Hand-over after the visit to the sensor assembler.

They pot and glue small housings by hand, and the dots vary. They want a tabletop three-axis gantry robot that carries their dispensing valves. Similar firms have asked, so plan on 100 a year.

**Work.** Trays are 400 x 220 mm and weigh 10 kg loaded. With parts they stand up to 110 mm high, and they spill if jolted. Vertical stroke is at least 125 mm. A valve weighs 1.5 kg; with it they want 0.7 m/s across the tray, 1.5 g, and two dots a second. The heaviest tool is 5 kg, moved gently. It must return to a point within 0.01 mm. It runs two shifts for four years, about 16,000 hours.

**Fits.** Valves hang on four M6 screws at 15 mm pitch and two 3 mm dowels 20 mm apart; the nozzle is 40 mm ahead of that face. Fixtures use M4 holes on a 25 mm grid and two 6 mm dowels 400 mm apart.

**Place.** It stands under their interlocked hood, 800 wide, 900 deep and 850 mm high inside, moving parts included. Nothing may stand beside or below it. The bench may be drilled. Their lift table takes 80 kg. Supply is 230 V, 500 W, and air at 6 bar. They want two air outlets at the front.

**Use.** Set up and run at the machine. It cleans and locates its own nozzle tip, and keeps a dozen spare nozzles. Adhesive drips. Emergency stop to ISO 13850, electrics to EN 60204-1; on a stop or power cut the tool must not fall.

**Money.** It sells at about 16,000 euros, so factory cost should stay under 7,000.

**Maker.** A mid-sized machine builder with its own machining, sheet-metal, welding and assembly shops, and the usual suppliers of castings, extrusions, mouldings, prints, boards, plating and heat treatment.

The designer's answer:

**What moves, and what stays still**

The trays spill if jolted, and that settles the layout. A moving table would fit the hood, since a 262 mm plate with 255 mm of travel sweeps only 517 mm. But it would put 1.5 g into a full tray. So the tray stands still and a bridge moves over it: Y is the bridge, X a carriage on it, Z a slide on the carriage. Travels are 440, 255 and 140 mm.

Rails beside the tray, above the deck, would be simple, but they would catch adhesive. I put both Y rails under the deck, 244 mm apart. A tie plate joins their four blocks. Each leg reaches it through an 8 mm slot by one 4 mm blade, with 2 mm of air on each side. The legs lean forward, so that at the front end of travel their feet are still behind the work plate (371 mm from the front, against 356), while the head reaches over it. With the slide raised, the bridge clears the plate by 135 mm, or by 110 mm at the plate's rear edge.

By my estimate the bridge with its head and a 1.5 kg valve moves about 24 kg. At 1.5 g that takes 24 x 14.7 = 353 N, or about 370 N with the rotor. X moves about 8.6 kg and needs about 140 N.

**Accuracy from belts**

Ground screws or linear motors would hold 0.01 mm more directly, but three axes of either eat too much of 7,000 euros. I take AT5 steel-cord belts and put an optical scale along each axis, with its read head on the moving body, so belt stretch lies inside the position loop. Y gets two scales. Its belt pulls 66.5 mm off centre and the head works up to 226 mm off centre, so one scale would miss the bridge's yaw. One motor can't remove that yaw; the controller can only allow for it.

Each motor turns a 16-tooth pulley directly, 80 mm a turn, so 0.8 m/s is only 600 rpm. On Y, 2.8 N m rated and 7.8 N m peak over a 12.73 mm radius give 219 and 612 N. Two moves a second at 0.7 m/s and 1.5 g accelerate or brake for 0.19 s in each second: 370 x √0.19 = 161 N effective, under the rating. X and Z have 98 N rated and 275 N peak.

The space under the deck is 78 mm high, so a standard 80 mm motor doesn't go in. I build the motors from frameless stators and rotors in milled aluminium housings. The Y housing is 76 mm high, and its cooling fins rise through the deck. X and Z share housing, stator, rotor, pulley and idler, which saves set-ups at this volume.

The Y belt is drawn to 620 N a span, just above peak pull, so 1,240 N bends the shaft. Overhung by 31.5 mm from its bearing, a 12 mm shaft would see 39 N m, or 230 MPa reversing each turn. A third bearing beyond the pulley brings it down to 15 N m, or about 115 MPa across the keyway. On X, 560 N at 29 mm gives 96 MPa, and two bearings do: tempered 42CrMo4 bears about 250 MPa at a notch.

**The vertical axis**

Slide and 5 kg tool weigh 65 N. Held by the motor alone, that would take two thirds of its rating. A 12 mm air cylinder gives 113 mm² x 0.6 MPa = 68 N and carries it; at 5 bar the motor holds 8 N. If air and power both fail, a spring-applied 2.5 N m brake holds 196 N at the belt, three times the weight.

**Guides and frame**

If the whole 353 N acts at the X rail, 205 mm above the Y blocks, it gives 72 N m. Over blocks 80 mm apart on two rails that is 450 N a block. With the head at one side and its weight overhanging, I estimate three times that on the worst block, against a rating of 6.37 kN. X has one wide rail, 526 mm long, and one long block: 440 mm of travel, 4 mm of overtravel and a 74 mm block make 518 mm. A second block would push the rail out past the base. I accept one, and 5 kg is therefore not for full acceleration.

An iron casting would make a quiet base, but it needs patterns, and 100 a year don't repay them. The base is S235 sheet, laser-cut with few folds, welded round two 50 x 40 x 4 box bearers. Legs are 2 mm skins on the 4 mm blade. The beam is a 6 mm plate on a 100 x 50 x 4 tube. Welding pulls all of this out of true, so base, legs and beam are stress-relieved, and only then are the seats for rails, scales and work plate milled. The S235 is nickel-plated. The leg screws stand 11 mm from the blade, because the thin foot bends over that distance.

Carriage and column are milled steel; tool plate and head plate are milled aluminium. The eight holders at the station are printed in nylon, since 800 a year would hardly repay a mould.

Elastomer buffers end each travel. A runaway bridge with a 5 kg tool, its rotor counted as about 1 kg more, carries about 0.5 x 29 x 0.8² = 9.3 J, plus 612 N x 7 mm = 4.3 J from its motor, against two 9 J buffers at each end.

**Under the work plate**

Nothing may stand beside the machine, so supplies, amplifiers and controller lie on a tray under the work plate. Adhesive drips there, so the M4 holes are blind, 6.2 mm deep in a 7.8 mm plate. A filtered fan blows inward, and air leaves by the deck slots and under the screen. The purge cup, wiper, touch sensor and camera are flush inserts in the plate's first row, 125 mm from the front; the nozzle reaches 116 mm. The rack takes 16 spare nozzles. A touchscreen and the stop button sit at the front. The button drops the amplifiers' torque inputs, the 48 V contactor and the tool supply; the air is vented too.

Cables climb through three energy chains. The 3 mm leads of the Y read heads use the Y chain too, where they bend at 101 mm radius, then come down inside the legs and pass the deck slot flush in a groove in the blade. Nothing flexes loose under the deck.

**Building and servicing it**

The finished base gets rails, scales and blocks. The Y motor, belt and idler are tensioned on their own folded spine and lowered in. Then come tie plate, rear panel, inner deck covers, legs, beam, and the X drive. The Z unit is built on the bench and screwed to the carriage. Tray, console, outer deck covers, chains and cables follow, and the work plate goes on last. Two dowels put it back in place after service. The air filter is drained, and the purge trap emptied, from behind.

**Check against the brief**

- Tray area: met. The nozzle covers 440 mm across and 240 mm of the plate's depth, for 400 x 220.
- No jolts: to be tested, since the bench takes the bridge's 353 N.
- Stroke 140 mm for 125, and 135 mm of room under the bridge (110 at the plate's rear edge) for 110: met.
- Hood: met. The machine sweeps about 710 mm wide, 810 deep without plugs and hoses, and 745 high, in 800 x 900 x 850; the plugs must be angled.
- Mass: met, at 65 kg nominal; I estimate nearer 70, against 80.
- Speed and 1.5 g with 1.5 kg: met by the motors. Friction won't hold a hard start, so the feet are bolted to the bench from below.
- Two dots a second: to be tested. I estimate the bridge's first mode at 25 Hz, which sets the settling time: it sways 14.7 / 157² m = 0.6 mm at 1.5 g, so the moves must be shaped or the legs stiffened. I also estimate 170 MPa in the leg feet at a 2 g step. Smooth S235 bears about 180 MPa reversed, folds and welds less, so the 4 mm feet must be thickened.
- 5 kg tool: met by the forces above.
- No fall on a stop or power cut: not met. The brake holds three times the weight, but only through the Z belt; if that parts once the air is vented, the tool falls. How far the tool sinks before the brake closes must be measured too.
- Return within 0.01 mm: to be tested. The scales resolve 0.5 µm.
- 16,000 hours: to be tested. The front bearing of the X motor carries 560 x 91.5 / 62.5 = 820 N. With a rating of 5.1 kN it lasts if X averages under 0.33 m/s; two 50 mm steps a second are 0.1 m/s. Guide life has to be worked out: at a steady 1.35 kN a Y block lasts 50 x (6.37 / 1.35)³ = 5,250 km, and 0.1 m/s makes 5,760 km.
- 500 W: met as a mean, by a limit in the controller. The supplies can deliver 486 W together, and their losses come on top; 486 / 500 asks for 97% efficiency, more than such supplies reach. So the controller slows the moves when the 48 V supply's mean output over ten seconds reaches 260 W. With 150 W at 24 V that makes 410 W, or 410 / 0.85 = 482 W from the mains at 85% efficiency, which such supplies do reach. The pace that this leaves has to be tested. Before that limit acts, the 48 V supply can give 24 x 48 = 1,152 W for up to 2,600 / 1,152 = 2.3 s, which with the 24 V supply draws (1,152 + 150) / 0.85 = 1,530 W; the buyer has to say whether the mains bears them.
- Valve fit (M6 at 15 mm, dowels at 20), fixture fit (M4 at 25, dowels at 400), two air outlets, nozzle care and 16 spares for 12: met.
- Stop button in reach, for ISO 13850: not met until the parts list has the outer box. The shut hood puts the front button out of reach, so a bought box with a second stop button in the same circuit and a start button is to come with each machine. It is screwed to the outside of the hood, or to the front edge of the bench, and plugs into the rear panel; without it the drives stay off.
- Hood interlock: not met. It must stop the drives except for slow set-up with an enabling switch held. The buyer has to say which free contacts it has, and how the slow speed is monitored has to be worked out.
- EN 60204-1, and the rest of ISO 13850: to be tested.
- Cost: not costed; the parts must be priced against 7,000 euros. Belts, sheet weldments and shared motor parts serve it.

Weak spots: the work plate is also the electronics lid, so fixtures come off for service, which I accept; the single X block's load is still to be worked out; and the X and Z belts, partly open to drips, still need covers. After a stop the brake holds the tool only through the Z belt, so before release a spring-applied lock must be added that grips the balance cylinder's rod as well; the room for it has to be worked out, since only 6 mm of rod is bare with the slide down. The model doesn't yet have this lock or the hood's interlock function, and of the box with the outer stop and start buttons it has only the socket and its cable.

design.py (build123d, millimetres) builds the pieces and their assembly, and ends with product, the parts list, where each made piece names the folder of its shop programs. Its other words: bodies: what moves as one, the first standing still; joins: how the copies of a body hold; joints: a tree, each at 0 in the pose drawn; stops: copies that meet at the end of a range; loops: pins that close a linkage; couples: gears, screws, belts and cables; cables: drawn only; order: each copy with the way it comes from, and how far; show: about six seconds of the product at work; yearly: how many are made in a year; spec: the ratings, loads, sizes and flows of such a product; drives: what moves each axis; tools: tool points with their payload. Part 1 of 5:

FILE: design.py
import math
from functools import cache
from typing import NamedTuple

from build123d import *

# Frame pieces share the machine's datum, on the bench under the middle of the front face; head pieces have x = 0 in the middle of the column.

X, Y, Z = Vector(1, 0, 0), Vector(0, 1, 0), Vector(0, 0, 1)
CUT = Mode.SUBTRACT
UP, DOWN = (Align.CENTER, Align.CENTER, Align.MIN), (Align.CENTER, Align.CENTER, Align.MAX)
SIDES, HERE = (-1, 1), Location()
TRAVEL = {"X": 440, "Y": 255, "Z": 140}
OVERTRAVEL = {"X": 2, "Y": 2, "Z": 1}  # from each end of the working travel to its buffer; a limit switch trips halfway
NOZZLE_AHEAD = 40  # a valve's nozzle stands so far ahead of the tool plate, and so sweeps y = 116 to 371
GRIND, SKIM = 0.1, 0.5  # comes off each ground face; off each seat that is milled after welding
LEAD_IN, PRESS, BOND = 0.5, 0.02, 0.03  # chamfer at a seat's mouth; a dowel's seat is so much under size; a bonded seat so much over

# ---- Base
HALF_W, BASE_D, DECK_Z = 263, 790, 93
WALL, FLOOR_Z, FLOOR_T, COVER_T, LIP_Z = 5, 10, 3, 2, 41
INNER, FLOOR_TOP, COVER_Z = HALF_W - WALL, FLOOR_Z + FLOOR_T, DECK_Z - COVER_T
WORK_T = 8 - 2 * GRIND
WORK_Z, WORK_FRONT, WORK_REAR, WORK_TAB, WORK_NOTCH = DECK_Z - WORK_T, 94.5, 356, 86, (68, 240, 97)
GRID, GRID_Y, GRID_N, GRID_DEEP = 25, 225, (20, 9), 6.2  # blind, so that nothing drops on the mains parts below
SERVICE = {name: Pos(k * GRID, GRID_Y - 4 * GRID, DECK_Z) for name, k in (("Purge cup", 0), ("Nozzle wiper", -6), ("Touch sensor", -4), ("Nozzle camera", -2))}
SERVICE_L = 20
SKIDS, SKID_Z = ((88, 168), (382, 498), (710, 784)), 3
SIDE_SLOT = (235.5, 75, 79, 10)  # y, z, length, height
RIB_T, RIB_Y, WORK_PIN_X = 8, (112, 350), -132
REAR_RIB_Y, REAR_RIB_X, REAR_RIB_TOP, WEB_Y, WEB_TOP = 782, 166, 82, 716, (46, 33)  # they tie the bearers to each other and to the rear feet
BAR_W, BAR_T, BAR_Y, BAR_X = 14, 8, (364, 783), (25, 111, 194)
BAR_SEAT, BAR_SEAT_X = (20, 17, 5), (-230, 0, 230)  # the front bar is screwed on these once the rail seats are milled
LEDGE_X, LEDGE_Y = INNER - BAR_W / 2, (420, 575, 730)
SLOT_X = (142, 150)
CABLE_GATE = (212, 410, 56, 36)  # x, y, width, length
GATE_LANES, GATE_Y, GATE_SEAL_T = (185, 237.5), 403, 2  # where the cables pass the rubber under the gate
GATE_FRONT_ROW, GATE_FRONT_Y = {"Left": 191.5, "Right": 188}, 395.5  # the leads of the Y read heads pass ahead of the others
BEARER_X, BEARER, BEARER_Y = 133, (50, 40, 4), (RIB_Y[1] + RIB_T / 2, REAR_RIB_Y - RIB_T / 2)
SEAT_Z, SEAT_CUTTER = FLOOR_TOP + BEARER[1] - SKIM, 20
RAIL_SEAT, SCALE_SEAT = ((104, 135), (BEARER_Y[0] + 2, BEARER_Y[1] - 2)), ((390, 726), 40)  # x and y on top; y and lower edge on the inner face
FEET, BOSS = [(s * 225, y) for s in SIDES for y in (50, 735)], (20, 10)
FOOT_M, FOOT_D, FOOT_PAD_T, FOOT_NUT_T, ANCHOR = 10, 30, 2, 5, (6, 16)  # above 0.5 g the four feet are bolted to the bench from below, M6 x 16 deep
PANEL_T, PANEL_Z, PANEL_MID = 2, (FLOOR_TOP + 0.3, COVER_Z - BAR_T), 48
FAN_X, INLET_X, AIR_X, TRAP_X, NET_X, HOOD_SOCKET_X = -215, 216, 62, 88, 178, -175.5
FILTER, TRAP, AIR_INLET_Z, FAN_FILTER_T = (25, 46, 42), (20, 36, 46), -7, 6  # width, height and depth behind the panel
TRAY, TRAY_T, STANDOFF_L = (250, 120, 342), 3, 10  # half width, front, rear
TRAY_TOP, TRAY_WINDOWS, TRAY_LAP = FLOOR_TOP + TRAY_T, ((-228, 4), (32, 228)), 3.5  # the floor is open under the tray
BOARD, BOARD_AT, BOARD_HOLES = (160, 100, 1.6), (-120, 176), (150, 90)
PLUGS = {"X scale": (-56, 41), "Left Y scale": (-30, 41), "Right Y scale": (-8, 41), "Z scale": (14, 41), "Valves": (32.5, 41), "Sockets": (54, 41), "Tool": (72, 22), "Tool relay": (72, 6),
         "Supply": (72, -28), "Display": (45, -43), "Relay": (30, -43), "Lamps": (16, -43), "Touch": (-45, -43), "Air": (-72, -22), "Fan": (-72, -4), "Bus": (-72, 18), "Hood": (-72, 34)}  # on the board
SUPPLY = {48: ((105, 199, 41), (50, 150), 4, (180, 231)), 24: ((97, 129, 38), (77, 105), 3, (68, 274))}  # size, holes, thread, place
SUPPLY_ENTRIES = {48: (-18, -37), 24: (37, -28, -40)}  # holes in the terminal cover
RELAY, RELAY_AT, EAR_T = (75, 60, 23), (68, 165), 3
CONTACTOR, CONTACTOR_AT = (44, 50, 36), (-6, 192)
AMPLIFIER, AMPLIFIER_AT = (70, 84, 28), {"X": (-200, 287), "Y": (-120, 287), "Z": (-40, 287)}
AIR_UNIT, AIR_UNIT_AT = (34, 50, 34), {name: (66, 635 - 75 * k) for k, name in enumerate(("Vacuum ejector", "Dump valve", "Balance regulator", "Dispense regulator"))}
MAINS_CLIPS = [Pos(238, y, FLOOR_TOP) for y in (440, 600)]

# ---- Console and service station
SCREEN_X, SCREEN_TILT, SCREEN_EDGE, BEZEL = 156, 20, (5.5, 43), (203, 104, 6)
GLASS, LCD, REST_X, REST_T, REST_GRIP = (196, 98, 1.5), (164, 88, 5), 92, 8, 8
SCREEN = Location((SCREEN_X, *SCREEN_EDGE), (SCREEN_TILT, 0, 0)) * Pos(0, BEZEL[1] / 2)
DIVIDER_X, SHELF_Y, SHELF_T, SHELF_R = 49, 25, 3, 4
STOP_X, STOP_Z, STOP_FRONT, STOP_TOP, STOP_KNEE, STOP_PLATE_T = (-INNER, -211), 59, 100, 117, 58, 6
STOP_HOLE = 22.3  # IEC 60947-5-1 mounting hole
STOP_MID, STOP_TILT, STOP_ROOF = sum(STOP_X) / 2, math.degrees(math.atan2(STOP_TOP - STOP_FRONT, STOP_KNEE)), 4
BUTTON = Location((STOP_MID, 0, STOP_FRONT), (STOP_TILT, 0, 0)) * Pos(0, 27)
STOP_POCKET = (30, 34)
OUTLET_Y, OUTLET_Z, PORT_DEEP, GALLERY_D = 20, (72, 90), 7, 2.8
GALLERY = Location(Plane((STOP_X[1] - 5.8, OUTLET_Y, STOP_Z), z_dir=-Z))  # it is drilled up from the supply's fitting through both ports
STATION_Y, STATION_T, STATION_END = 89, 5, 48
HOLDER, HOLDER_X, HOLDER_PITCH, HOLDER_EYE, HOLDERS = (13, 3, 2), -198, 30, 104, 8  # width, thickness, depth of its pocket
HOLDER_XS = [HOLDER_X + k * HOLDER_PITCH for k in range(HOLDERS)]
STATION_BAR = (STOP_X[1] + 0.5, 38, 83, 97, 4)
RACK_STEPS = ((58, 60), (71, 69), (82, 79))

# ---- Guides: width, height, waist, hole pitch, hole rows, screw; block top, gap, width, length, body, hole pitches, thread depth
class Guide(NamedTuple):
    w: float
    h: float
    waist: float
    pitch: float
    rows: tuple
    m: int
    top: float
    gap: float
    block_w: float
    block_l: float
    body_l: float
    holes: tuple
    deep: float
    length: float


GUIDE = {
    "X": Guide(42, 9.5, 39.6, 40, (-11.5, 11.5), 4, 16, 3.4, 60, 74, 57, (35, 45), 4.2, 526),  # miniature wide 15
    "Y": Guide(15, 10, 12.6, 40, (0,), 3, 16, 4, 32, 58.8, 43.4, (25, 25), 4, 416),  # miniature 15
    "Z": Guide(12, 8, 10, 25, (0,), 3, 13, 3, 27, 45.4, 32.4, (20, 20), 3.5, 292),  # miniature 12
}
RAIL_SINK, READ_HEAD, READ_HOLES, READ_GAP, SCALE, LIMIT_MAGNET = 4.5, (30, 12, 12), {"back": 20, "side": 10}, 1, (5, 0.2), (8, 4, 0.5)
SCALE_L = {a: travel + 18 for a, travel in TRAVEL.items()}
BUFFER = {"X": (17, 16, 4, 6), "Y": (17, 16, 4, 6), "Z": (12, 11, 3, 4.5)}  # diameter, height, thread, stud
Y_RAIL_X, Y_RAIL_MID, Y_BLOCKS, Y_READ, Y_BUFFER_X = 122, 567, (655, 735), 685, 155
Y_SCALE_X, Y_SCALE_Z, SHIM = BEARER_X - BEARER[0] / 2 + SKIM, SEAT_Z - READ_HEAD[1] / 2, (20, 8, GUIDE["Y"].top)  # upright on the bearers' inner faces, under the inner covers

# ---- Belt drives: AT5 on 16 teeth. Each span is drawn to more than its motor can pull (Y 612 N, X 275 N): 620 N on Y and 280 N on X; 200 N on the balanced Z
BELT_PITCH, BELT_W, BELT_LAND, BELT_TOOTH, BELT_BACK, TEETH = 5, {"X": 16, "Y": 25, "Z": 16}, 0.6, 1.2, 0.9, 16
PITCH_R = TEETH * BELT_PITCH / (2 * math.pi)
CLAMP_L, CLAMP_T, CLAMP_PITCH, PAD_T = 25, 4.5, 10, 3
CLAMP_FACE = PITCH_R + BELT_BACK + PAD_T  # from the pulley's axis to the face that carries the clamp
CLAMPS_AT = {"X": (468.5,), "Y": (37.5, 62.5), "Z": (53.5,)}  # five teeth at each place
PULLEY_FACE, IDLER_W, FORK_GAP, AXLE_L, CLAMP_W, CLAMP_ROWS = [{a: w + more for a, w in BELT_W.items()} for more in (2, 4, 7.2, 17.5, 12, 6)]
PULLEY_END, FORK_FACE, TAKE_UP_Z = [{a: w / 2 + more for a, w in BELT_W.items()} for more in (9, 9, 6.25)]  # from the belt's middle
PULLEY_FLANGE, IDLER_RIM, IDLER_SPACER, TAKE_UP = 28, 2, 1.5, 2.5  # the idler's axle is drawn so far along its slots
BEARINGS = {6001: (12, 17.1, 28, 8), 6801: (12, 14.9, 21, 5), 608: (8, 12.5, 22, 7)}  # bore, inner ring, outside, width
IDLER_BARREL, IDLER_BEARING, BELT_TEETH = {"X": 26, "Y": 33, "Z": 26}, {"X": 608, "Y": 6001, "Z": 608}, {"X": 216, "Y": 160, "Z": 137}
AXLE_D = {a: BEARINGS[size][0] for a, size in IDLER_BEARING.items()}
IDLER_R = {a: d / 2 + BELT_LAND + BELT_TOOTH for a, d in IDLER_BARREL.items()}
IDLER_RISE = {a: r - PITCH_R for a, r in IDLER_R.items()}  # the idler stands so far aside, which keeps the clamped run along the rail
STRAIGHT = {a: (BELT_TEETH[a] * BELT_PITCH - math.pi * (PITCH_R + r)) / 2 for a, r in IDLER_R.items()}
CENTRES = {a: run - IDLER_RISE[a] ** 2 / run for a, run in STRAIGHT.items()}
FORK_END, FORK_TAIL = {"X": 23, "Y": 27}, {"X": 8, "Y": 10}
PULLEY_KEY, KEY_L, KEYWAY, KEY_END = 4, {"X": 16, "Y": 25, "Z": 16}, (2.5, 1.8), 1.5  # DIN 6885 A: depth in shaft and hub; from the hub's end
OUTBOARD_X, OUTBOARD_Y, OUTBOARD_ROOM, OUTBOARD_NOSE = (-24, 14), 25, 16, 16  # the block that carries the Y shaft beyond its pulley
OUTBOARD_Z = -PULLEY_FACE["Y"] / 2 - 2 - BEARINGS[6001][3]

# ---- Motors
HOUSING, HOUSING_L, FIN, FIN_PITCH, FINS, CORE_D, CAP_T = {"X": 90, "Y": 76, "Z": 90}, {"X": 72, "Y": 82, "Z": 72}, 3, 7.5, 10, 78, 4
GLAND_L, GLAND_M, GLAND_THREAD, LEAD_GROMMET, SPARE_HOLES = 28, 10, 4.5, (2.4, 3.1, 5), 46
TOWER, TOWER_FIN, TOWER_FINS = (-33, 10, 53, 80, 87), 2.5, 7  # rear, front, fins' root, front and rear top, from the axis
STATOR_D, STATOR_Z, STACK, AIR_GAP_D, ROTOR_BORE = 70, 16, {"X": 18, "Y": 40, "Z": 18}, 51, 40
WINDING, WIRING_ROOM, MOTOR_SOCKET, MOTOR_PLUG = 5, 8, (22, 16, 17), (14, 12, 8)  # the plug's diameter, grip and nose
PILOT_D, FLANGE_PCD, FRONT_WALL, SPIGOT, SHAFT_D, SHAFT_TIP = 28, 40, 10, 6, 12, 10
SEAT = {size: d + BOND for size, (_, _, d, _) in BEARINGS.items()}  # warm aluminium would let go of a pressed ring
JOURNAL, NOSE_D = BEARINGS[6001][0] + PRESS / 2, SHAFT_D - BOND  # m5; under the pulley
STATOR_SEAT = STATOR_D + 0.05  # bonded
BRAKE, BRAKE_PCD, BRAKE_SEAT, ENCODER, LEAD_R = (66, 19), 58, (14, 6.2), (30, 6, 3), 13.2

# ---- Bridge
TIE_T, TIE_X = 8 - 2 * GRIND, 182
TIE_Y = (BEARER_Y[0] + BUFFER["Y"][1] + OVERTRAVEL["Y"] + TRAVEL["Y"], BEARER_Y[1] - BUFFER["Y"][1] - OVERTRAVEL["Y"])  # its edges strike the buffers on the ribs
TIE_Z = SEAT_Z + GUIDE["Y"].top
TIE_TOP = TIE_Z + TIE_T
LEG_X, BLADE_T, SKIN_T, LEG_FOOT, FOOT_X, FOOT_END = (100, 148), 4, 2, (640, 750), 159, 180
LEG_FRONT, LEG_REAR, KNEE_Z, TIP_Z, LEG_CHIN, LEG_NOSE, LEG_NECK = 628, 783, 143, 97, (607, 228), (540, 239), 682
BEAM_Z, BEAM_Y, BEAM_T, BEAM_TOP, TUBE, TUBE_X = 252, 495.5, 6, 344, (100, 50, 4), 180
BEAM_X, BEAM_BACK, LEG_HEAD_T = (-284.5, 257.5), BEAM_Y + BEAM_T, 7
TUBE_Z = (BEAM_Z - SKIM, BEAM_Z - SKIM + TUBE[1])
LEG_TOP, LEG_MID, LAMP_Z = BEAM_Z - LEG_HEAD_T, sum(LEG_X) / 2, 176
X_RAIL_Y, X_RAIL_Z, X_DRIVE = BEAM_Y + 0.5, 274, (235, 325)
HOOD_Y, HOOD_REAR, HOOD_T, HOOD_LIP, HOOD_STRIP = 461, 519, 2, 319, (-238.5, 214)
SPINE_T, SPINE_X, Y_DRIVE, SPINE_FOOT, NUT_STRIP = 4, -41, 733, 53, (16, 270, 5)
X_BUFFER_AT, BUFFER_BLOCK, X_STOP_T = (520, 242.5), (16, 22, 12), 12  # y and z; the block's width, length and height
X_STOP_X = TRAVEL["X"] / 2 + OVERTRAVEL["X"] + BUFFER_BLOCK[0] / 2 + BUFFER["X"][1]
SCALE_LEAD_D, SCALE_LEAD_Y, SCALE_LANES = 3, 712, {"Left": 182, "Right": 178.5}  # each Y read head's lead rises through its leg at this y, and has a lane in the Y chain
LEAD_GROOVE, LEAD_NOTCH_W, TIE_NOTCH_X, FLANK_NOTCH = (4, SCALE_LEAD_D, 112), 8, 110, 3  # the groove's width, depth and top; the notches' width, end and depth
CLIP_REACH, CLIP_WALL = 10, 1.5  # from a clip's screw to its cable; round the cable
TIE_CLIPS = [Pos(s * Y_RAIL_X, SCALE_LEAD_Y - CLIP_REACH, TIE_TOP) * Rot(0, 0, 90) for s in SIDES]
BEAM_CLIPS = [Location(Plane((s * 75, BEAM_BACK + TUBE[0], sum(TUBE_Z) / 2), x_dir=Z, z_dir=Y)) for s in SIDES]  # they lead the left head's lead across

# ---- Head
HEAD_X = -226
HEAD = Pos(HEAD_X)
X_BLOCK_X = -TRAVEL["X"] / 2 - HEAD_X  # the block runs equally far to both ends of its rail
COLUMN_W, COLUMN_Y, COLUMN_Z, COLUMN_WEB, COLUMN_STEP = 70, (438, 458), (246, 596), 7, 486
EDGE = COLUMN_W / 2
Z_RAIL_X, Z_RAIL_MID, Z_BLOCKS, Z_BELT_X, Z_DRIVE, Z_SCALE_X, Z_READ = -20, 443, (468, 558), 5, 561, 28, 463
STRIKER_AT, STRIKER, STRIKER_NOSE = (17.5, 441.5, 460), (6, 30), 10  # on the slide's back, it carries both Z buffers in a slot of the column
STRIKER_SLOT = [STRIKER_AT[2] + s * (STRIKER_NOSE / 2 + BUFFER["Z"][1] + OVERTRAVEL["Z"]) - TRAVEL["Z"] * (s < 0) for s in SIDES]
MOTOR_PLATE_X = (22, 28)
SLIDE_BACK = COLUMN_Y[0] - GUIDE["Z"].top
SLIDE_T, SLIDE_Z, SLIDE_SLOT = 6, 302, (3, 437, 30, 4.5)
SLIDE_Y = SLIDE_BACK - SLIDE_T
TOOL_X, TOOL_Z, TOOL_T, TOOL_LIP = (-49, 47), (SLIDE_Z, 370), 8, (5, 11)
TOOL_CLAMPS, TOOL_PINS = [(-36, 312 + 15 * k) for k in range(4)], [(-7.5, 308.5), (12.5, 308.5)]
HEAD_PLATE_T, SOCKETS, SOCKET = 10, ((-6, 461), (8, 463)), (7, 18, 6)
HEAD_PLATE_Y = SLIDE_Y - HEAD_PLATE_T
VALVE, VALVE_XS, VALVE_Z, VALVE_OUTLET = (12, 29, 33), (-9, 3, 15), 491, (3.5, -6)
WIRE_POCKET, WIRE_X, WIRE_DEEP, WIRE_SLOT = ((-13, 15), (449, 474)), -3, 6, (534, 562)  # in the head plate's back, for the sockets' cable
AIR_PORTS, RED_PORT = [(x + VALVE_OUTLET[0], 479) for x in VALVE_XS[1:]], (-26, 414, 480)
CYLINDER, CYLINDER_AT, CYLINDER_Z, ROD_D, ROD_TOP = (13.3, 170), (-42.5, 433), 266, 6, (582, 596)
CYLINDER_FOOT_X, ROD_BRACKET_X = -53, (-48.5, -26.5)
LEDGE, LEDGE_T, TERMINAL = (-90, -28, 385, 492, 513), 1.5, (10, 24, 17)  # the small shelf on the slide: left, right, front, bottom, top
SENSOR_BRACKET_Y, SENSOR_AT, SENSOR, BRACKET_T = 440.5, (-79, 307), (12, 12, 30), 3
INTERFACE, INTERFACE_HOLES, SPACER_L = (27, 16, 36), (10, 24), 14
X_INTERFACE, Z_INTERFACE = (-57.5, 304), (40, 480)
X_BLOCK_Y = X_RAIL_Y - GUIDE["X"].top
CARRIAGE_ARM, CARRIAGE_POCKET, BELT_GROOVE = 10, 17, (IDLER_W["Z"] + 2, 3)  # depths from the carriage's front; the groove's width and depth
X_SCALE_Y, X_READ_Z = (X_RAIL_Y + BEAM_BACK) / 2, BEAM_Z - READ_GAP - READ_HEAD[2]


# ---- Energy chains: width, height, distance between the runs, links in the fixed run, the bend and the moving run
class Chain(NamedTuple):
    w: float
    h: float
    span: float
    links: tuple
    fixed_inside: bool

    @property
    def pitch(self):
        return self.span * math.tan(math.radians(self.bend / 2))

    @property
    def bend(self):
        return 180 / (self.links[1] + 1)

    def headings(self, rolled=0):
        """Each link's heading, once the bend has rolled so many links toward the foot."""
        return [min(180, max(0, (k + 1 - self.links[0] + rolled) * self.bend)) for k in range(sum(self.links))]

    def pins(self, headings):
        """Each link's place: out along x, round the bend, and back."""
        steps = [Vector(self.pitch, 0, 0).rotate(Axis.Y, -turn) for turn in headings]
        return [Location(tuple(sum(steps[:k], Vector())), (0, -turn, 0)) for k, turn in enumerate(headings)]


CHAIN = {"X": Chain(51, 28, 94, (11, 4, 4), False), "Y": Chain(80, 28, 202, (8, 9, 2), False), "Z": Chain(45, 20, 75, (7, 5, 7), True)}
CHAIN_FLOOR, CHAIN_HOLES, CHAIN_PLAY = 2.5, 14, 0.2
LINK_SWING = {"X": (-1, 45), "Y": (-1, 45), "Z": (-1, 33)}
HEAD_SWING = {"X": (-30, 0), "Y": (-30, 0), "Z": (-2, 30)}  # of the last free link
FAST, LOCK_GAP = {"X": 1, "Y": 1, "Z": 2}, 0.1  # links that stand fast at each end: the brackets of the upright Z chain lock the link next to them
LOOP_PIN = {"X": 1, "Y": 1, "Z": 8}
CHAIN_AT = {
    "X": Location(Plane((0, 491.5, BEAM_TOP + HOOD_T + CHAIN["X"].h / 2), x_dir=-X, z_dir=Z)),
    "Y": Location(Plane((206, 430, DECK_Z + CHAIN["Y"].h / 2), x_dir=Y, z_dir=Z)),
    "Z": Location(Plane((HEAD_X - 4.5, HEAD_PLATE_Y - CHAIN["Z"].h / 2 + CHAIN["Z"].span, 566), x_dir=Z, z_dir=-Y)),
}
LINK_AT = {a: [CHAIN_AT[a] * at for at in c.pins(c.headings())] for a, c in CHAIN.items()}

# Each belt's frame: origin on the drive pulley, x toward the idler, z toward the motor, the clamped run at -y.
NOSE = {"X": FORK_FACE["X"] + BEAM_T, "Y": FORK_FACE["Y"] + SPINE_T, "Z": MOTOR_PLATE_X[1] - Z_BELT_X}
Y_AXIS_Z, Z_AXIS_Y = TIE_Z - CLAMP_FACE, SLIDE_BACK + CLAMP_FACE
BELT_AT = {
    "X": Location(Plane((X_DRIVE[0], BEAM_Y - FORK_FACE["X"], X_DRIVE[1]), x_dir=-X, z_dir=Y)),
    "Y": Location(Plane((SPINE_X - NOSE["Y"], Y_DRIVE, Y_AXIS_Z), x_dir=-Y, z_dir=X)),
    "Z": Location(Plane((HEAD_X + Z_BELT_X, Z_AXIS_Y, Z_DRIVE), x_dir=-Z, z_dir=X)),
}
MOTOR_AT = {a: BELT_AT[a] * Pos(0, 0, NOSE[a]) for a in "XYZ"}
CAP_AT = {a: MOTOR_AT[a] * Pos(0, 0, HOUSING_L[a]) for a in "XYZ"}
IDLER_AT = {a: BELT_AT[a] * Pos(CENTRES[a], IDLER_RISE[a]) for a in "XYZ"}
CLAMP_AT = {a: [BELT_AT[a] * Pos(x) for x in CLAMPS_AT[a]] for a in "XYZ"}
GLAND_AT = {a: Location(Plane((CORE_D / 2 - 1, 0, STATOR_Z + STACK[a] + WINDING + WIRING_ROOM / 2), z_dir=X)) for a in "XYZ"}
RAIL_AT = {
    "X": [Location(Plane((0, X_RAIL_Y, X_RAIL_Z), x_dir=X, z_dir=-Y))],
    "Y": [Location(Plane((s * Y_RAIL_X, Y_RAIL_MID, SEAT_Z), x_dir=Y, z_dir=Z)) for s in SIDES],
    "Z": [Location(Plane((HEAD_X + Z_RAIL_X, COLUMN_Y[0], Z_RAIL_MID), x_dir=Z, z_dir=-Y))],
}
BLOCKS_AT = {"X": [HEAD_X + X_BLOCK_X], "Y": [y - Y_RAIL_MID for y in Y_BLOCKS], "Z": [z - Z_RAIL_MID for z in Z_BLOCKS]}
BLOCK_AT = {a: [rail * Pos(x) for rail in RAIL_AT[a] for x in BLOCKS_AT[a]] for a in "XYZ"}
READ_AT = {  # on the head's back, looking along -z
    "X": [Location(Plane((HEAD_X + X_BLOCK_X, X_SCALE_Y, X_READ_Z), x_dir=X, z_dir=-Z))],
    "Y": [Location(Plane((s * (Y_SCALE_X - READ_GAP - READ_HEAD[2]), Y_READ, Y_SCALE_Z), x_dir=-s * Y, z_dir=-s * X)) for s in SIDES],
    "Z": [Location(Plane((HEAD_X + Z_SCALE_X, SLIDE_BACK, Z_READ), x_dir=Z, z_dir=-Y))],
}
BUFFER_AT = {  # on its seat, pointing along z; first those for the low end
    "X": [Location(Plane((HEAD_X + X_BLOCK_X + s * BUFFER_BLOCK[0] / 2, *X_BUFFER_AT), z_dir=s * X)) for s in SIDES],
    "Y": [Location(Plane((s * Y_BUFFER_X, y, TIE_Z + TIE_T / 2), z_dir=way)) for y, way in zip(BEARER_Y, (Y, -Y)) for s in SIDES],
    "Z": [HEAD * Pos(STRIKER_AT) * Location(Plane((0, 0, s * STRIKER_NOSE / 2), z_dir=s * Z)) for s in SIDES],
}
X_STOP_AT = [Pos(s * (X_STOP_X + X_STOP_T / 2)) for s in SIDES]
MOTOR_SOCKET_AT = {  # under its mouth; the plug comes from +x
    "X": Location(Plane((78, 581, TUBE_Z[1]), x_dir=-X, z_dir=Z)),
    "Y": Location(Plane((24, 580, FLOOR_TOP), x_dir=Y, z_dir=Z)),
    "Z": Pos(HEAD_X + EDGE, 489, CHAIN_AT["X"].position.Z + CHAIN["X"].span - CHAIN["X"].h / 2),
}
REAR = {x: Location(Plane((x, BASE_D, PANEL_MID), x_dir=X, z_dir=Y)) for x in (FAN_X, INLET_X, AIR_X, TRAP_X, NET_X, HOOD_SOCKET_X)}

# ---- Screws: those on the bridge, the head and the drives go in with medium threadlocker
CAP, SUNK, BUTTON_HEAD = "ISO4762", "ISO10642", "ISO7380"
PITCH = {3: 0.5, 4: 0.7, 5: 0.8, 6: 1.0, 8: 1.25, 10: 1.5}
CLEAR = {3: 3.4, 4: 4.5, 5: 5.5, 6: 6.6}
HEAD_D, SPOT_D, KEY = {3: 5.5, 4: 7, 5: 8.5, 6: 10}, {3: 6, 4: 8, 5: 9.5, 6: 11}, {3: (2.5, 2), 4: (3, 2.5), 5: (4, 3), 6: (5, 4)}


class Screws(NamedTuple):
    """A set of like screws; each place is on the face that the head bears on, with the shank toward -z."""
    standard: str
    m: int
    length: float
    at: list

    def on(self, *frames):
        return self._replace(at=[frame * at for frame in frames for at in self.at])

    def seen_from(self, frame):
        return self.on(frame.inverse())


def spots(way, level, points):
    """Places on the plane at that level, square to the way that the screws go; the points give the other two coordinates."""
    axis = [abs(v) for v in way].index(1)
    return [Location(Plane((*p[:axis], level, *p[axis:]), z_dir=-way)) for p in points]


def grid(dx, dy, x=0, y=0):
    return [(x + i * dx / 2, y + j * dy / 2) for i in SIDES for j in SIDES]


def square(pcd):
    return grid(pcd / math.sqrt(2), pcd / math.sqrt(2))


def rail_screws(a):
    g = GUIDE[a]
    n = int((g.length - g.pitch / 2) // g.pitch) + 1
    return Screws(CAP, g.m, 10, spots(-Z, g.h - RAIL_SINK, [((k - (n - 1) / 2) * g.pitch, y) for k in range(n) for y in g.rows]))


def block_screws(a, length):
    g = GUIDE[a]
    return Screws(CAP, g.m, length, spots(-Z, g.top - g.deep + 0.5 + length, grid(*g.holes))).on(*BLOCK_AT[a])


def cap_screws(a):
    return Screws(SUNK, 3, 8, spots(-Z, CAP_T, grid(HOUSING[a] - 16, HOUSING[a] - 16)))


def chain_screws(a, moving):
    c = CHAIN[a]
    x = ((c.links[0] - c.links[2]) * c.pitch if moving else 0) + c.pitch / 2
    way = -1 if moving or not c.fixed_inside else 1
    level = (c.span if moving else 0) + way * (c.h / 2 - CHAIN_FLOOR)
    return Screws(BUTTON_HEAD, 3, 6, spots(way * Z, level, [(x, s * CHAIN_HOLES) for s in SIDES]))


def ear_screws(size, length=8):
    return Screws(BUTTON_HEAD, 3, length, spots(-Z, EAR_T, [(0, s * (size[1] / 2 + 5)) for s in SIDES]))


RAIL_SCREWS = {a: rail_screws(a).on(*RAIL_AT[a]) for a in "XYZ"}
BLOCK_SCREWS = {"X": block_screws("X", 12), "Y": block_screws("Y", 8), "Z": block_screws("Z", 6)}
FLANGE_SCREWS = {a: Screws(SUNK, 4, NOSE[a] - FORK_FACE[a] + 6, spots(Z, FORK_FACE[a] - NOSE[a], square(FLANGE_PCD))) for a in "XYZ"}
BRAKE_SCREWS = Screws(SUNK, 3, 16, spots(-Z, CAP_T, square(BRAKE_PCD)))
CLAMP_POINTS = {a: grid(CLAMP_PITCH, CLAMP_ROWS[a]) for a in "XYZ"}
LONG, SHORT = [{a: [(x, z) for x, z in CLAMP_POINTS[a] if s * x * z > 0] for a in "YZ"} for s in SIDES]  # the short pair shuts the clamp on the belt, and its heads lead the long pair's holes
CLAMP_SCREWS = {
    "X": Screws(CAP, 3, 12, spots(-Y, BELT_LAND - PITCH_R + CLAMP_T, CLAMP_POINTS["X"])).on(*CLAMP_AT["X"]),
    "Y": Screws(CAP, 3, 16, spots(Y, -CLAMP_FACE - TIE_T, LONG["Y"])).on(*CLAMP_AT["Y"]),
    "Z": Screws(SUNK, 3, 14, spots(Y, -CLAMP_FACE - SLIDE_T, LONG["Z"])).on(*CLAMP_AT["Z"]),
}
PAD_SCREWS = {a: Screws(CAP, 3, 8, spots(Y, -CLAMP_FACE, SHORT[a])).on(*CLAMP_AT[a]) for a in "YZ"}
READ_BACK, READ_SIDE = [(s * READ_HOLES["back"] / 2, 0) for s in SIDES], [(s * READ_HOLES["side"] / 2, -READ_HEAD[2] / 2) for s in SIDES]
READ_SCREWS = {
    "X": Screws(BUTTON_HEAD, 3, 10, spots(-Z, 6, READ_BACK)).on(*READ_AT["X"]),
    "Y": Screws(CAP, 3, 30, spots(-Y, TIE_TOP - Y_SCALE_Z, READ_SIDE)).on(*READ_AT["Y"]),
    "Z": Screws(SUNK, 3, 10, spots(-Z, SLIDE_T, READ_BACK)).on(*READ_AT["Z"]),
}
FORK_POINTS, FORK_SOLE = grid(16, 20, 5), IDLER_AT["Y"].position.Z - FLOOR_TOP - SPINE_T  # the Y fork also stands on the spine's foot
FORK_SCREWS = {a: Screws(SUNK, 4, NOSE[a] - FORK_FACE[a] + 4, spots(-Z, NOSE[a], FORK_POINTS)) for a in "XY"}
FORK_SOLE_SCREWS = Screws(SUNK, 4, 12, spots(-Y, FORK_SOLE + SPINE_T, [(x, -FORK_GAP["Y"] / 2 - 4) for x in (-3, 17)]))
OUTBOARD_SCREWS = Screws(CAP, 4, 50, spots(Z, NOSE["Y"] - 42, grid(28, 41, -5)))
OUTBOARD_DOWELS = spots(Z, NOSE["Y"] - 11, [(-5, s * 20.5) for s in SIDES])
TAKE_UP_POINTS = {a: [(0, s * TAKE_UP_Z[a]) for s in SIDES] for a in "XYZ"}
TAKE_UP_SCREWS = {a: Screws(CAP, 3, length, spots(-X, FORK_END[a], TAKE_UP_POINTS[a])) for a, length in (("X", 25), ("Y", 30))}
Z_TAKE_UP_SCREWS = Screws(CAP, 3, 20, spots(-X, Z_DRIVE - CENTRES["Z"] - COLUMN_Z[0], TAKE_UP_POINTS["Z"])).on(IDLER_AT["Z"])
SOCKET_SCREWS = {a: ear_screws(MOTOR_SOCKET, 6).on(at * Pos(-MOTOR_SOCKET[0] / 2)) for a, at in MOTOR_SOCKET_AT.items()}
CHAIN_SCREWS = {(a, moving): chain_screws(a, moving).on(CHAIN_AT[a]) for a in "XYZ" for moving in (False, True)}

WORK_POINTS = [(s * 250, 0) for s in SIDES]
WORK_SCREWS = Screws(SUNK, 4, 16, spots(-Z, DECK_Z, [(x, y) for x, _ in WORK_POINTS for y in RIB_Y]))
WORK_DOWELS = spots(-Z, DECK_Z, [(s * 8 * GRID, GRID_Y + GRID / 2) for s in SIDES])
WORK_PINS = spots(Z, WORK_Z, [(WORK_PIN_X, y) for y in RIB_Y])  # the plate goes back on them after each service
BAR_XS = [s * x for s in SIDES for x in BAR_X]
BAR_SCREWS = Screws(SUNK, 4, 12, spots(-Z, 0, [(x, 0) for x in BAR_SEAT_X]))
INNER_COVER_SCREWS = Screws(SUNK, 3, 8, spots(-Z, DECK_Z, [(x, y) for x in BAR_XS for y in BAR_Y if abs(x) < SLOT_X[0]]))
OUTER_COVER_SCREWS = Screws(SUNK, 3, 8, spots(-Z, DECK_Z, [(x, y) for x in BAR_XS for y in BAR_Y if abs(x) > SLOT_X[1]] + [(s * LEDGE_X, y) for s in SIDES for y in LEDGE_Y]))
PANEL_POINTS = [(776, 27), (776, 58)]
PANEL_SCREWS = Screws(SUNK, 3, 10, [at for s in SIDES for at in spots(-s * X, s * HALF_W, PANEL_POINTS)])
FAN_SCREWS = Screws(BUTTON_HEAD, 4, 16, spots(-Y, BASE_D + FAN_FILTER_T, grid(50, 50, FAN_X, PANEL_MID)))
REAR_POINTS = {AIR_X: [(s * 8.5, 17) for s in SIDES], TRAP_X: [(0, s * 14) for s in SIDES]}
REAR_AIR_SCREWS = Screws(BUTTON_HEAD, 3, 8, [REAR[x] * at for x, points in REAR_POINTS.items() for at in spots(-Z, 0, points)])
TRAY_SCREWS = Screws(BUTTON_HEAD, 3, 6, spots(-Z, TRAY_TOP, grid(2 * TRAY[0] - 12, 180, 0, 231)))
SUPPLY_SCREWS = {v: Screws(SUNK, m, 2 * m, spots(Z, FLOOR_TOP, grid(*pitch, *at))) for v, (_, pitch, m, at) in SUPPLY.items()}
BOARD_Z = FLOOR_TOP + STANDOFF_L
BOARD_POINTS = grid(*BOARD_HOLES, *BOARD_AT)
BOARD_SCREWS = Screws(BUTTON_HEAD, 3, 6, spots(-Z, BOARD_Z + BOARD[2], BOARD_POINTS))
UNIT_SCREWS = ear_screws(AMPLIFIER).on(*[Pos(*at, TRAY_TOP) for at in AMPLIFIER_AT.values()])
UNIT_SCREWS = UNIT_SCREWS._replace(at=UNIT_SCREWS.at + ear_screws(RELAY).on(Pos(*RELAY_AT, TRAY_TOP)).at + ear_screws(CONTACTOR).on(Pos(*CONTACTOR_AT, TRAY_TOP)).at)
AIR_SCREWS = ear_screws(AIR_UNIT, 6).on(*[Pos(*at, FLOOR_TOP) for at in AIR_UNIT_AT.values()])
CLIP_SCREWS, TIE_CLIP_SCREWS, BEAM_CLIP_SCREWS = [Screws(BUTTON_HEAD, 3, 6, spots(-Z, 2, [(0, 0)])).on(*clips) for clips in (MAINS_CLIPS, TIE_CLIPS, BEAM_CLIPS)]
EARTH_AT = [Pos(236, 660, FLOOR_TOP), Location(Plane((INLET_X, BASE_D - PANEL_T, 23), x_dir=Z, z_dir=-Y))]  # on the inner faces of floor and rear panel
EARTH_SCREWS = Screws(BUTTON_HEAD, 4, 8, [at * spots(Z, -t, [(0, 0)])[0] for at, t in zip(EARTH_AT, (FLOOR_T, PANEL_T))])
NUT_STRIP_AT = (SPINE_X - SPINE_FOOT + 8, 527)
SPINE_SCREWS = Screws(CAP, 4, 12, spots(-Z, FLOOR_TOP + SPINE_T, [(NUT_STRIP_AT[0], NUT_STRIP_AT[1] + y) for y in (-120, -40, 40, 120)]))
BEZEL_SCREWS = Screws(CAP, 3, 12, spots(Z, -BEZEL[2] - REST_GRIP, [(s * REST_X, y) for s in SIDES for y in (-35, 22)])).on(SCREEN)
REST_SCREWS = Screws(CAP, 4, 16, spots(-Y, RIB_Y[0] + RIB_T / 2, [(SCREEN_X + s * REST_X, z) for s in SIDES for z in (54, 66)]))
STOP_SCREWS = Screws(SUNK, 4, 12, spots(X, -HALF_W, [(8, 70), (80, 86)]))
LAYER_SCREWS = Screws(SUNK, 4, 25, spots(Z, LIP_Z, [(STOP_MID + s * 13, 79) for s in SIDES]))
RACK_SCREWS = Screws(CAP, 3, 20, spots(-Z, RACK_STEPS[0][1] - 3, [(x, RACK_STEPS[0][0] + 6) for x in (-205.5, 33, 42)]))
STATION_SCREWS = Screws(CAP, 4, 12, spots(-Y, STATION_Y + STATION_T, [(x, 62) for x in (-153, -3)]))
STATION_BAR_SCREWS = Screws(SUNK, 3, 8, spots(Y, STATION_Y - STATION_BAR[4], [(x + HOLDER_PITCH / 2, 90) for x in HOLDER_XS]))
HOLDER_SCREWS = Screws(BUTTON_HEAD, 3, 6, spots(Y, STATION_Y + HOLDER[2] - HOLDER[1], [(x, HOLDER_EYE) for x in HOLDER_XS]))

FOOT_SCREWS = Screws(CAP, 5, 12, spots(-Z, TIE_TOP + BLADE_T, [(s * FOOT_X, y) for s in SIDES for y in (654, 695, 736)]))
FOOT_DOWELS = spots(-Z, TIE_TOP + BLADE_T, [(s * FOOT_X, y) for s in SIDES for y in (670, 720)])
RAIL_PINS = spots(-Z, SEAT_Z + 3, [(-Y_RAIL_X - GUIDE["Y"].w / 2 - 2, Y_RAIL_MID + k * 160) for k in (-1, 0, 1)])  # the left rail is set against them, and the right one from it
BLOCK_PINS = spots(Z, TIE_Z - 3, [(-Y_RAIL_X - GUIDE["Y"].block_w / 2 - 2, y) for y in Y_BLOCKS])  # they square the bridge on the left blocks
BEAM_POINTS, LEG_WIRE = grid(20, 36, 0, 570), (0, 640)
BEAM_SCREWS = Screws(CAP, 5, 10, spots(-Z, TUBE_Z[0] + TUBE[2], [(s * LEG_MID + x, y) for s in SIDES for x, y in BEAM_POINTS]))
BEAM_DOWELS = spots(-Z, TUBE_Z[0] + TUBE[2], [(s * LEG_MID, 570) for s in SIDES])
HOOD_SCREWS = Screws(SUNK, 3, 8, spots(-Z, BEAM_TOP + HOOD_T, [(x, BEAM_Y + BEAM_T / 2) for x in (-230, -100, 40, 170)]))
STRIP_SCREWS = Screws(SUNK, 3, 5, spots(Y, HOOD_Y, [(x, z) for x in (-233, 205) for z in (325.5, 333.5)]))
STRIP_TONGUE = ((HOOD_Y + HOOD_T, HOOD_Y + HOOD_T + 3.5), (321.5, 338))  # y and z of what they screw into
X_STOP_SCREWS = Screws(CAP, 5, 16, spots(-Y, BEAM_BACK + 11, [(0, z) for z in (259, 273)]))
DRIVE_BLOCK_SCREWS = Screws(CAP, 3, 35, spots(Y, BEAM_Y - 30, [(254, X_DRIVE[1] + s * 5) for s in SIDES]))
Y_BRACKET_SCREWS = Screws(CAP, 3, 6, spots(-Y, BEAM_BACK + TUBE[0] + BRACKET_T, [(x, 274) for x in (138, 154, 170)]))

BUFFER_BLOCK_SCREWS = Screws(CAP, 4, 16, spots(Z, X_READ_Z - 6, [(X_BLOCK_X, X_BUFFER_AT[0] + s * 6.5) for s in SIDES]))
STRIKER_SCREWS = Screws(SUNK, 3, 12, spots(Y, SLIDE_Y, [(STRIKER_AT[0], STRIKER_AT[2] + s * 11) for s in SIDES]))
COLUMN_SCREWS = Screws(CAP, 5, 25, spots(Y, COLUMN_Y[0] + 5.5, grid(52, 12, 2, 279)))
COLUMN_DOWELS = spots(Y, COLUMN_Y[1] - 6, [(x, 287) for x in (-12, 20.5)])
MOTOR_PLATE_SCREWS = Screws(SUNK, 4, 12, spots(-X, MOTOR_PLATE_X[1], [(451.5, z) for z in (494, 508)]))
CYLINDER_FOOT_SCREWS = Screws(CAP, 4, 25, spots(X, CYLINDER_FOOT_X, [(452, 252.5), (452, 261.5)]))
CYLINDER_LOCK = spots(Y, CYLINDER_AT[1] - 9, [(CYLINDER_AT[0], 260)])[0]  # a set screw on the cylinder's stud
ROD_BRACKET_SCREWS = Screws(CAP, 3, 10, spots(Y, SLIDE_Y - 5, [(-30.5, 585.5), (-30.5, 592.5)]))
TOOL_DOWELS = spots(Y, SLIDE_Y - TOOL_T, TOOL_PINS)
TOOL_SCREWS = Screws(SUNK, 4, 10, spots(-Y, SLIDE_BACK, grid(44, 36, 0, 340)))
TOOL_CLAMP_SCREWS = Screws(BUTTON_HEAD, 6, 8, spots(Y, SLIDE_Y - TOOL_T, TOOL_CLAMPS))
HEAD_PLATE_SCREWS = Screws(CAP, 4, 10, spots(Y, HEAD_PLATE_Y + 4.5, [*grid(44, 14, 2, 453), (-20, 560)]))
VALVE_SCREWS = Screws(CAP, 3, 30, spots(Y, HEAD_PLATE_Y - VALVE[1] + 4, [(x, VALVE_Z + 5) for x in VALVE_XS]))
PORT_AT = {"Tool air port": [Location(Plane((x, HEAD_PLATE_Y, z), x_dir=Z, z_dir=-Y)) for x, z in AIR_PORTS], "Red air port": [Location(Plane(RED_PORT, x_dir=-Y, z_dir=-X))]}
LEDGE_SCREWS = Screws(BUTTON_HEAD, 3, 6, spots(Y, SLIDE_Y - LEDGE_T, [(-31, 501), (-31, 509)]))
TERMINAL_AT = Pos(LEDGE[0] + 8, LEDGE[2] + 14, LEDGE[3] + LEDGE_T)
TERMINAL_SCREWS = Screws(BUTTON_HEAD, 3, 8, spots(Z, -LEDGE_T, [(0, s * 7) for s in SIDES])).on(TERMINAL_AT)
Z_INTERFACE_SCREWS = Screws(CAP, 3, 30, spots(-Y, SLIDE_Y, [(Z_INTERFACE[0], Z_INTERFACE[1] + z) for z in INTERFACE_HOLES]))
X_INTERFACE_SCREWS = Screws(BUTTON_HEAD, 3, 8, spots(Y, SENSOR_BRACKET_Y, [(X_INTERFACE[0], X_INTERFACE[1] + z) for z in INTERFACE_HOLES]))
SENSOR_SCREWS = Screws(BUTTON_HEAD, 3, 10, spots(-Y, SENSOR_BRACKET_Y + BRACKET_T, [(SENSOR_AT[0], SENSOR_AT[1] + s * 7) for s in SIDES]))
SENSOR_BRACKET_SCREWS = Screws(BUTTON_HEAD, 3, 8, spots(X, -EDGE - BRACKET_T, [(453, 316), (453, 330)]))
X_BRACKET_SCREWS = Screws(BUTTON_HEAD, 3, 8, spots(-Y, COLUMN_Y[1] + BRACKET_T, [(-32, 424), (31, 424)]))
Z_CHAIN_PLATE_SCREWS = Screws(SUNK, 4, 12, spots(-Y, COLUMN_Y[1] + 6, [(-29, 557), (-29, 574)]))

# Self-clinching M3 nuts, on the far face of sheets that are too thin for a thread
CLINCH_HOLE = 4.2

CLINCH_AT = {sheet: [at * spots(Z, -grip, [(0, 0)])[0] for at in screws.at] for sheet, screws, grip in (
    ("Tray", UNIT_SCREWS, EAR_T + TRAY_T), ("Rear panel", PANEL_SCREWS, WALL + PANEL_T),
    ("Right outer cover", CHAIN_SCREWS["Y", False], CHAIN_FLOOR + COVER_T), ("Belt cover", CHAIN_SCREWS["X", False], CHAIN_FLOOR + HOOD_T))}


# ---- Features, used inside BuildPart
def at_x(x):  # a sketch in y and z, extruded toward +x
    return Plane.YZ.offset(x)


def at_y(y):  # a sketch in x and z, extruded toward -y
    return Plane.XZ.offset(-y)


def at_z(z):
    return Plane.XY.offset(z)


def outline(*corners):
    """A polygon; a third number rounds that corner."""
    with BuildSketch(mode=Mode.PRIVATE) as sketch:
        Polygon(*[c[:2] for c in corners], align=None)
        for c in corners:
            if len(c) == 3:
                fillet(sketch.vertices().sort_by_distance((*c[:2], 0))[0], c[2])
    return sketch.sketch


def panel(us, vs, r=0):
    """A rectangle between its edges."""
    return outline(*[(u, v, r)[:3 if r else 2] for u, v in ((us[0], vs[0]), (us[1], vs[0]), (us[1], vs[1]), (us[0], vs[1]))])


def about(middle, size):
    return middle - size / 2, middle + size / 2


def prism(plane, sketch, amount, mode=Mode.ADD):
    extrude(plane * sketch, amount, dir=plane.z_dir, mode=mode)


def block(xs, ys, zs, mode=Mode.ADD):
    with Locations((min(xs), min(ys), min(zs))):
        Box(*[max(v) - min(v) for v in (xs, ys, zs)], align=Align.MIN, mode=mode)


def disc(d, z0, z1, mode=Mode.ADD):
    with Locations((0, 0, z0)):
        Cylinder(d / 2, z1 - z0, align=UP, mode=mode)


def lead_in(d, z, way=1):
    """Chamfers the mouth of a bore that opens at z, upward or downward."""
    with Locations(Location((0, 0, z), (90 - 90 * way, 0, 0))):
        Cone(d / 2, d / 2 + LEAD_IN, LEAD_IN, align=DOWN, mode=CUT)


def turned(*profile, mode=Mode.ADD):
    """Revolves corners (diameter, z) about z."""
    revolve(Plane.XZ * outline(*[(d / 2, *rest) for d, *rest in profile]), Axis.Z, mode=mode)


def bent(points, t, r=None):
    """The section of a bent strip: the points run along one face, the metal lies t to their left, and bends have the inner radius r."""
    r, points = r or t, [Vector(*p) for p in points]
    ways = [(b - a).normalized() for a, b in zip(points, points[1:])]
    near, far = [], []
    for p, u, v in zip(points, ways[:1] + ways, ways + ways[-1:]):
        q, left = p + Z.cross(u + v) * (t / (1 + u.dot(v))), u.cross(v).Z
        near.append((p.X, p.Y, r + t * (left > 0))[:3 if abs(left) > 1e-6 else 2])
        far.append((q.X, q.Y, r + t * (left < 0))[:3 if abs(left) > 1e-6 else 2])
    return outline(*near, *far[::-1])


def holes(places, d, depth):
    with Locations(places):
        Cylinder(d / 2, depth, align=DOWN, mode=CUT)


def clearance(screws, bore=0, depth=None):
    """Clearance holes, countersunk or counterbored for the heads."""
    holes(screws.at, CLEAR[screws.m], depth or screws.length)
    with Locations(screws.at):
        if screws.standard == SUNK:
            Cone(screws.m / 2, 1.12 * screws.m, 0.62 * screws.m, align=DOWN, mode=CUT)
        if bore:
            Cylinder(SPOT_D[screws.m] / 2, bore, align=UP, mode=CUT)


def tapped(screws, through=0):
    """Tapped holes, drilled past the tips, or on through."""
    holes(screws.at, screws.m, screws.length + (through or math.ceil(3 * PITCH[screws.m] + 0.8)))


# ---- Base weldment: S235. It is annealed at 600 C between welding and machining, as are the legs and the beam
def side_wall(front):
    skids = [c for a, b in SKIDS for c in ((a, FLOOR_Z), (a + 6, SKID_Z), (b - 6, SKID_Z), (b, FLOOR_Z))]
    y, z, length, height = SIDE_SLOT
    prism(at_x(-WALL / 2), outline((0, FLOOR_Z), *skids, (BASE_D, FLOOR_Z), (BASE_D, COVER_Z), (WORK_REAR + 0.5, COVER_Z), (WORK_REAR + 0.5, WORK_Z - SKIM), *front), WALL)
    prism(at_x(-WALL / 2), panel(about(y, length), about(z, height), 3), WALL, CUT)


def make_left_wall():
    with BuildPart() as wall:
        side_wall([(WORK_FRONT - 0.5, WORK_Z - SKIM), (WORK_FRONT - 0.5, DECK_Z), (60, DECK_Z), (0, 76)])
        for screws in (PANEL_SCREWS, STOP_SCREWS):
            clearance(screws.seen_from(Pos(WALL / 2 - HALF_W)))
    return wall.part


def make_right_wall():
    with BuildPart() as wall:
        side_wall([(WORK_TAB, WORK_Z - SKIM), (WORK_TAB, 77), (0, LIP_Z)])
        clearance(PANEL_SCREWS.seen_from(Pos(HALF_W - WALL / 2)))
    return wall.part


def make_front_wall():
    with BuildPart() as wall:
        block((-INNER, INNER), (0, WALL), (FLOOR_Z, LIP_Z))
    return wall.part


def make_floor():
    with BuildPart() as floor:
        block((-INNER, INNER), (WALL, BASE_D), (FLOOR_Z, FLOOR_TOP))
        with BuildSketch(at_z(FLOOR_Z)):  # the fan's filtered air passes the electronics, and leaves under the screen and by the deck's slots
            with Locations((SCREEN_X - 10, 52)):
                with GridLocations(12, 1, 10, 1):
                    SlotOverall(64, 6, rotation=90)
        extrude(amount=FLOOR_T, mode=CUT)
        for xs in TRAY_WINDOWS:
            prism(at_z(FLOOR_Z), panel(xs, (TRAY[1] + TRAY_LAP, TRAY[2] - TRAY_LAP), 5), FLOOR_T, CUT)
        holes(spots(-Z, FLOOR_TOP, FEET), FOOT_M + 1, FLOOR_T)
        clearance(SPINE_SCREWS)
        clearance(EARTH_SCREWS)
        for screws in (TRAY_SCREWS, AIR_SCREWS, CLIP_SCREWS, SOCKET_SCREWS["Y"]):
            tapped(screws)
    return floor.part


def make_nut_strip():
    with BuildPart() as strip:
        with Locations((*NUT_STRIP_AT, FLOOR_Z)):
            Box(*NUT_STRIP, align=DOWN)
        tapped(SPINE_SCREWS)
    return strip.part


def make_cross_rib():
    """Both ribs are drilled alike; the front one carries the screen's rests, the other two Y buffers."""
    with BuildPart() as rib:
        block((-INNER, INNER), about(0, RIB_T), (FLOOR_TOP, WORK_Z))
        for xs in ((-240, -165), (-100, -8), (8, 56), (72, 100), (165, 240)):
            prism(at_y(RIB_T / 2), panel(xs, (FLOOR_TOP + 9, WORK_Z - 12), 5), RIB_T, CUT)
        tapped(WORK_SCREWS._replace(at=spots(-Z, DECK_Z, WORK_POINTS)))
        holes(spots(-Z, WORK_Z, [(WORK_PIN_X, 0)]), 4 - PRESS, 8)
        holes([Pos(0, -RIB_Y[1]) * at for at in BUFFER_AT["Y"][:2]], BUFFER["Y"][2], RIB_T)
        clearance(REST_SCREWS.seen_from(Pos(0, RIB_Y[0])))
    return rib.part


def make_rear_rib():
    g, face = GUIDE["Y"], at_y(REAR_RIB_Y + RIB_T / 2)
    with BuildPart() as rib:
        prism(face, panel((-REAR_RIB_X, REAR_RIB_X), (FLOOR_TOP, REAR_RIB_TOP)), RIB_T)
        prism(face, panel((AIR_X - FILTER[0] / 2 - 1.5, TRAP_X + TRAP[0] / 2 + 1), about(PANEL_MID, FILTER[1] + 3), 3), RIB_T, CUT)
        for s in SIDES:  # the guide blocks are slid on through these
            prism(face, panel(about(s * Y_RAIL_X, g.block_w + 2), (SEAT_Z + g.gap - 2, SEAT_Z + g.top + 2), 2), RIB_T, CUT)
        for xs in ((-95, -35), (-25, 35)):
            prism(face, panel(xs, (FLOOR_TOP + 14, REAR_RIB_TOP - 14), 8), RIB_T, CUT)
        holes(BUFFER_AT["Y"][2:], BUFFER["Y"][2], RIB_T)
    return rib.part


def make_outer_web():
    root = BEARER_X + BEARER[0] / 2
    with BuildPart() as web:
        prism(at_y(RIB_T / 2), outline((root, FLOOR_TOP), (INNER, FLOOR_TOP), (INNER, WEB_TOP[1]), (root, WEB_TOP[0])), RIB_T)
    return web.part


def make_bar_seat():
    w, length, t = BAR_SEAT
    with BuildPart() as seat:
        block(about(0, w), (BAR_W / 2 - length, BAR_W / 2), (-t, 0))
        holes([HERE], BAR_SCREWS.m, t)
    return seat.part


def make_cover_bar():
    with BuildPart() as bar:
        Box(2 * INNER, BAR_W, BAR_T, align=DOWN)
        holes(spots(-Z, 0, [(x, 0) for x in BAR_XS]), 3, BAR_T)
        clearance(BAR_SCREWS)
    return bar.part


def make_side_ledge():
    with BuildPart() as ledge:
        block(about(0, BAR_W), (BAR_Y[0] + BAR_W / 2, BAR_Y[1] - BAR_W / 2), (-BAR_T, 0))
        holes(spots(-Z, 0, [(0, y) for y in LEDGE_Y]), 3, BAR_T)
    return ledge.part


def make_bearer(side):
    w, h, t = BEARER
    with BuildPart() as bearer:
        prism(at_y(BEARER_Y[1]), panel(about(0, w), (FLOOR_TOP, FLOOR_TOP + h), 1.5 * t), BEARER_Y[1] - BEARER_Y[0])
        prism(at_y(BEARER_Y[1]), panel(about(0, w - 2 * t), (FLOOR_TOP + t, FLOOR_TOP + h - t), 0.5 * t), BEARER_Y[1] - BEARER_Y[0], CUT)
        prism(at_z(SEAT_Z), panel(sorted(side * (x - BEARER_X) for x in RAIL_SEAT[0]), RAIL_SEAT[1], SEAT_CUTTER / 2), SKIM, CUT)
        with BuildSketch(at_z(SCALE_SEAT[1])):
            x, (front, rear) = side * (Y_SCALE_X - BEARER_X - SEAT_CUTTER / 2), SCALE_SEAT[0]
            with Locations((x, (front + rear) / 2)):
                SlotOverall(rear - front, SEAT_CUTTER, rotation=90)
        extrude(amount=h, mode=CUT)
        tapped(RAIL_SCREWS["Y"].seen_from(Pos(side * BEARER_X)))
        holes([Pos(-side * BEARER_X) * at for at in RAIL_PINS], 4 - PRESS, 2 * t)
    return bearer.part


def make_foot_boss():
    with BuildPart() as boss:
        disc(BOSS[0], 0, BOSS[1])
        disc(FOOT_M, 0, BOSS[1], CUT)
    return boss.part


def wedge(under, t):
    """A plate on the floor whose top follows the screen, so far under its face."""
    rear, slope = RIB_Y[0] - RIB_T / 2, math.tan(math.radians(SCREEN_TILT))
    top = [(y, SCREEN_EDGE[1] - under * math.hypot(1, slope) + (y - SCREEN_EDGE[0]) * slope) for y in (rear, WALL)]
    prism(at_x(-t / 2), outline((WALL, FLOOR_TOP), (rear, FLOOR_TOP), *top), t)


def make_divider():
    with BuildPart() as divider:
        wedge(1.5, WALL)
    return divider.part
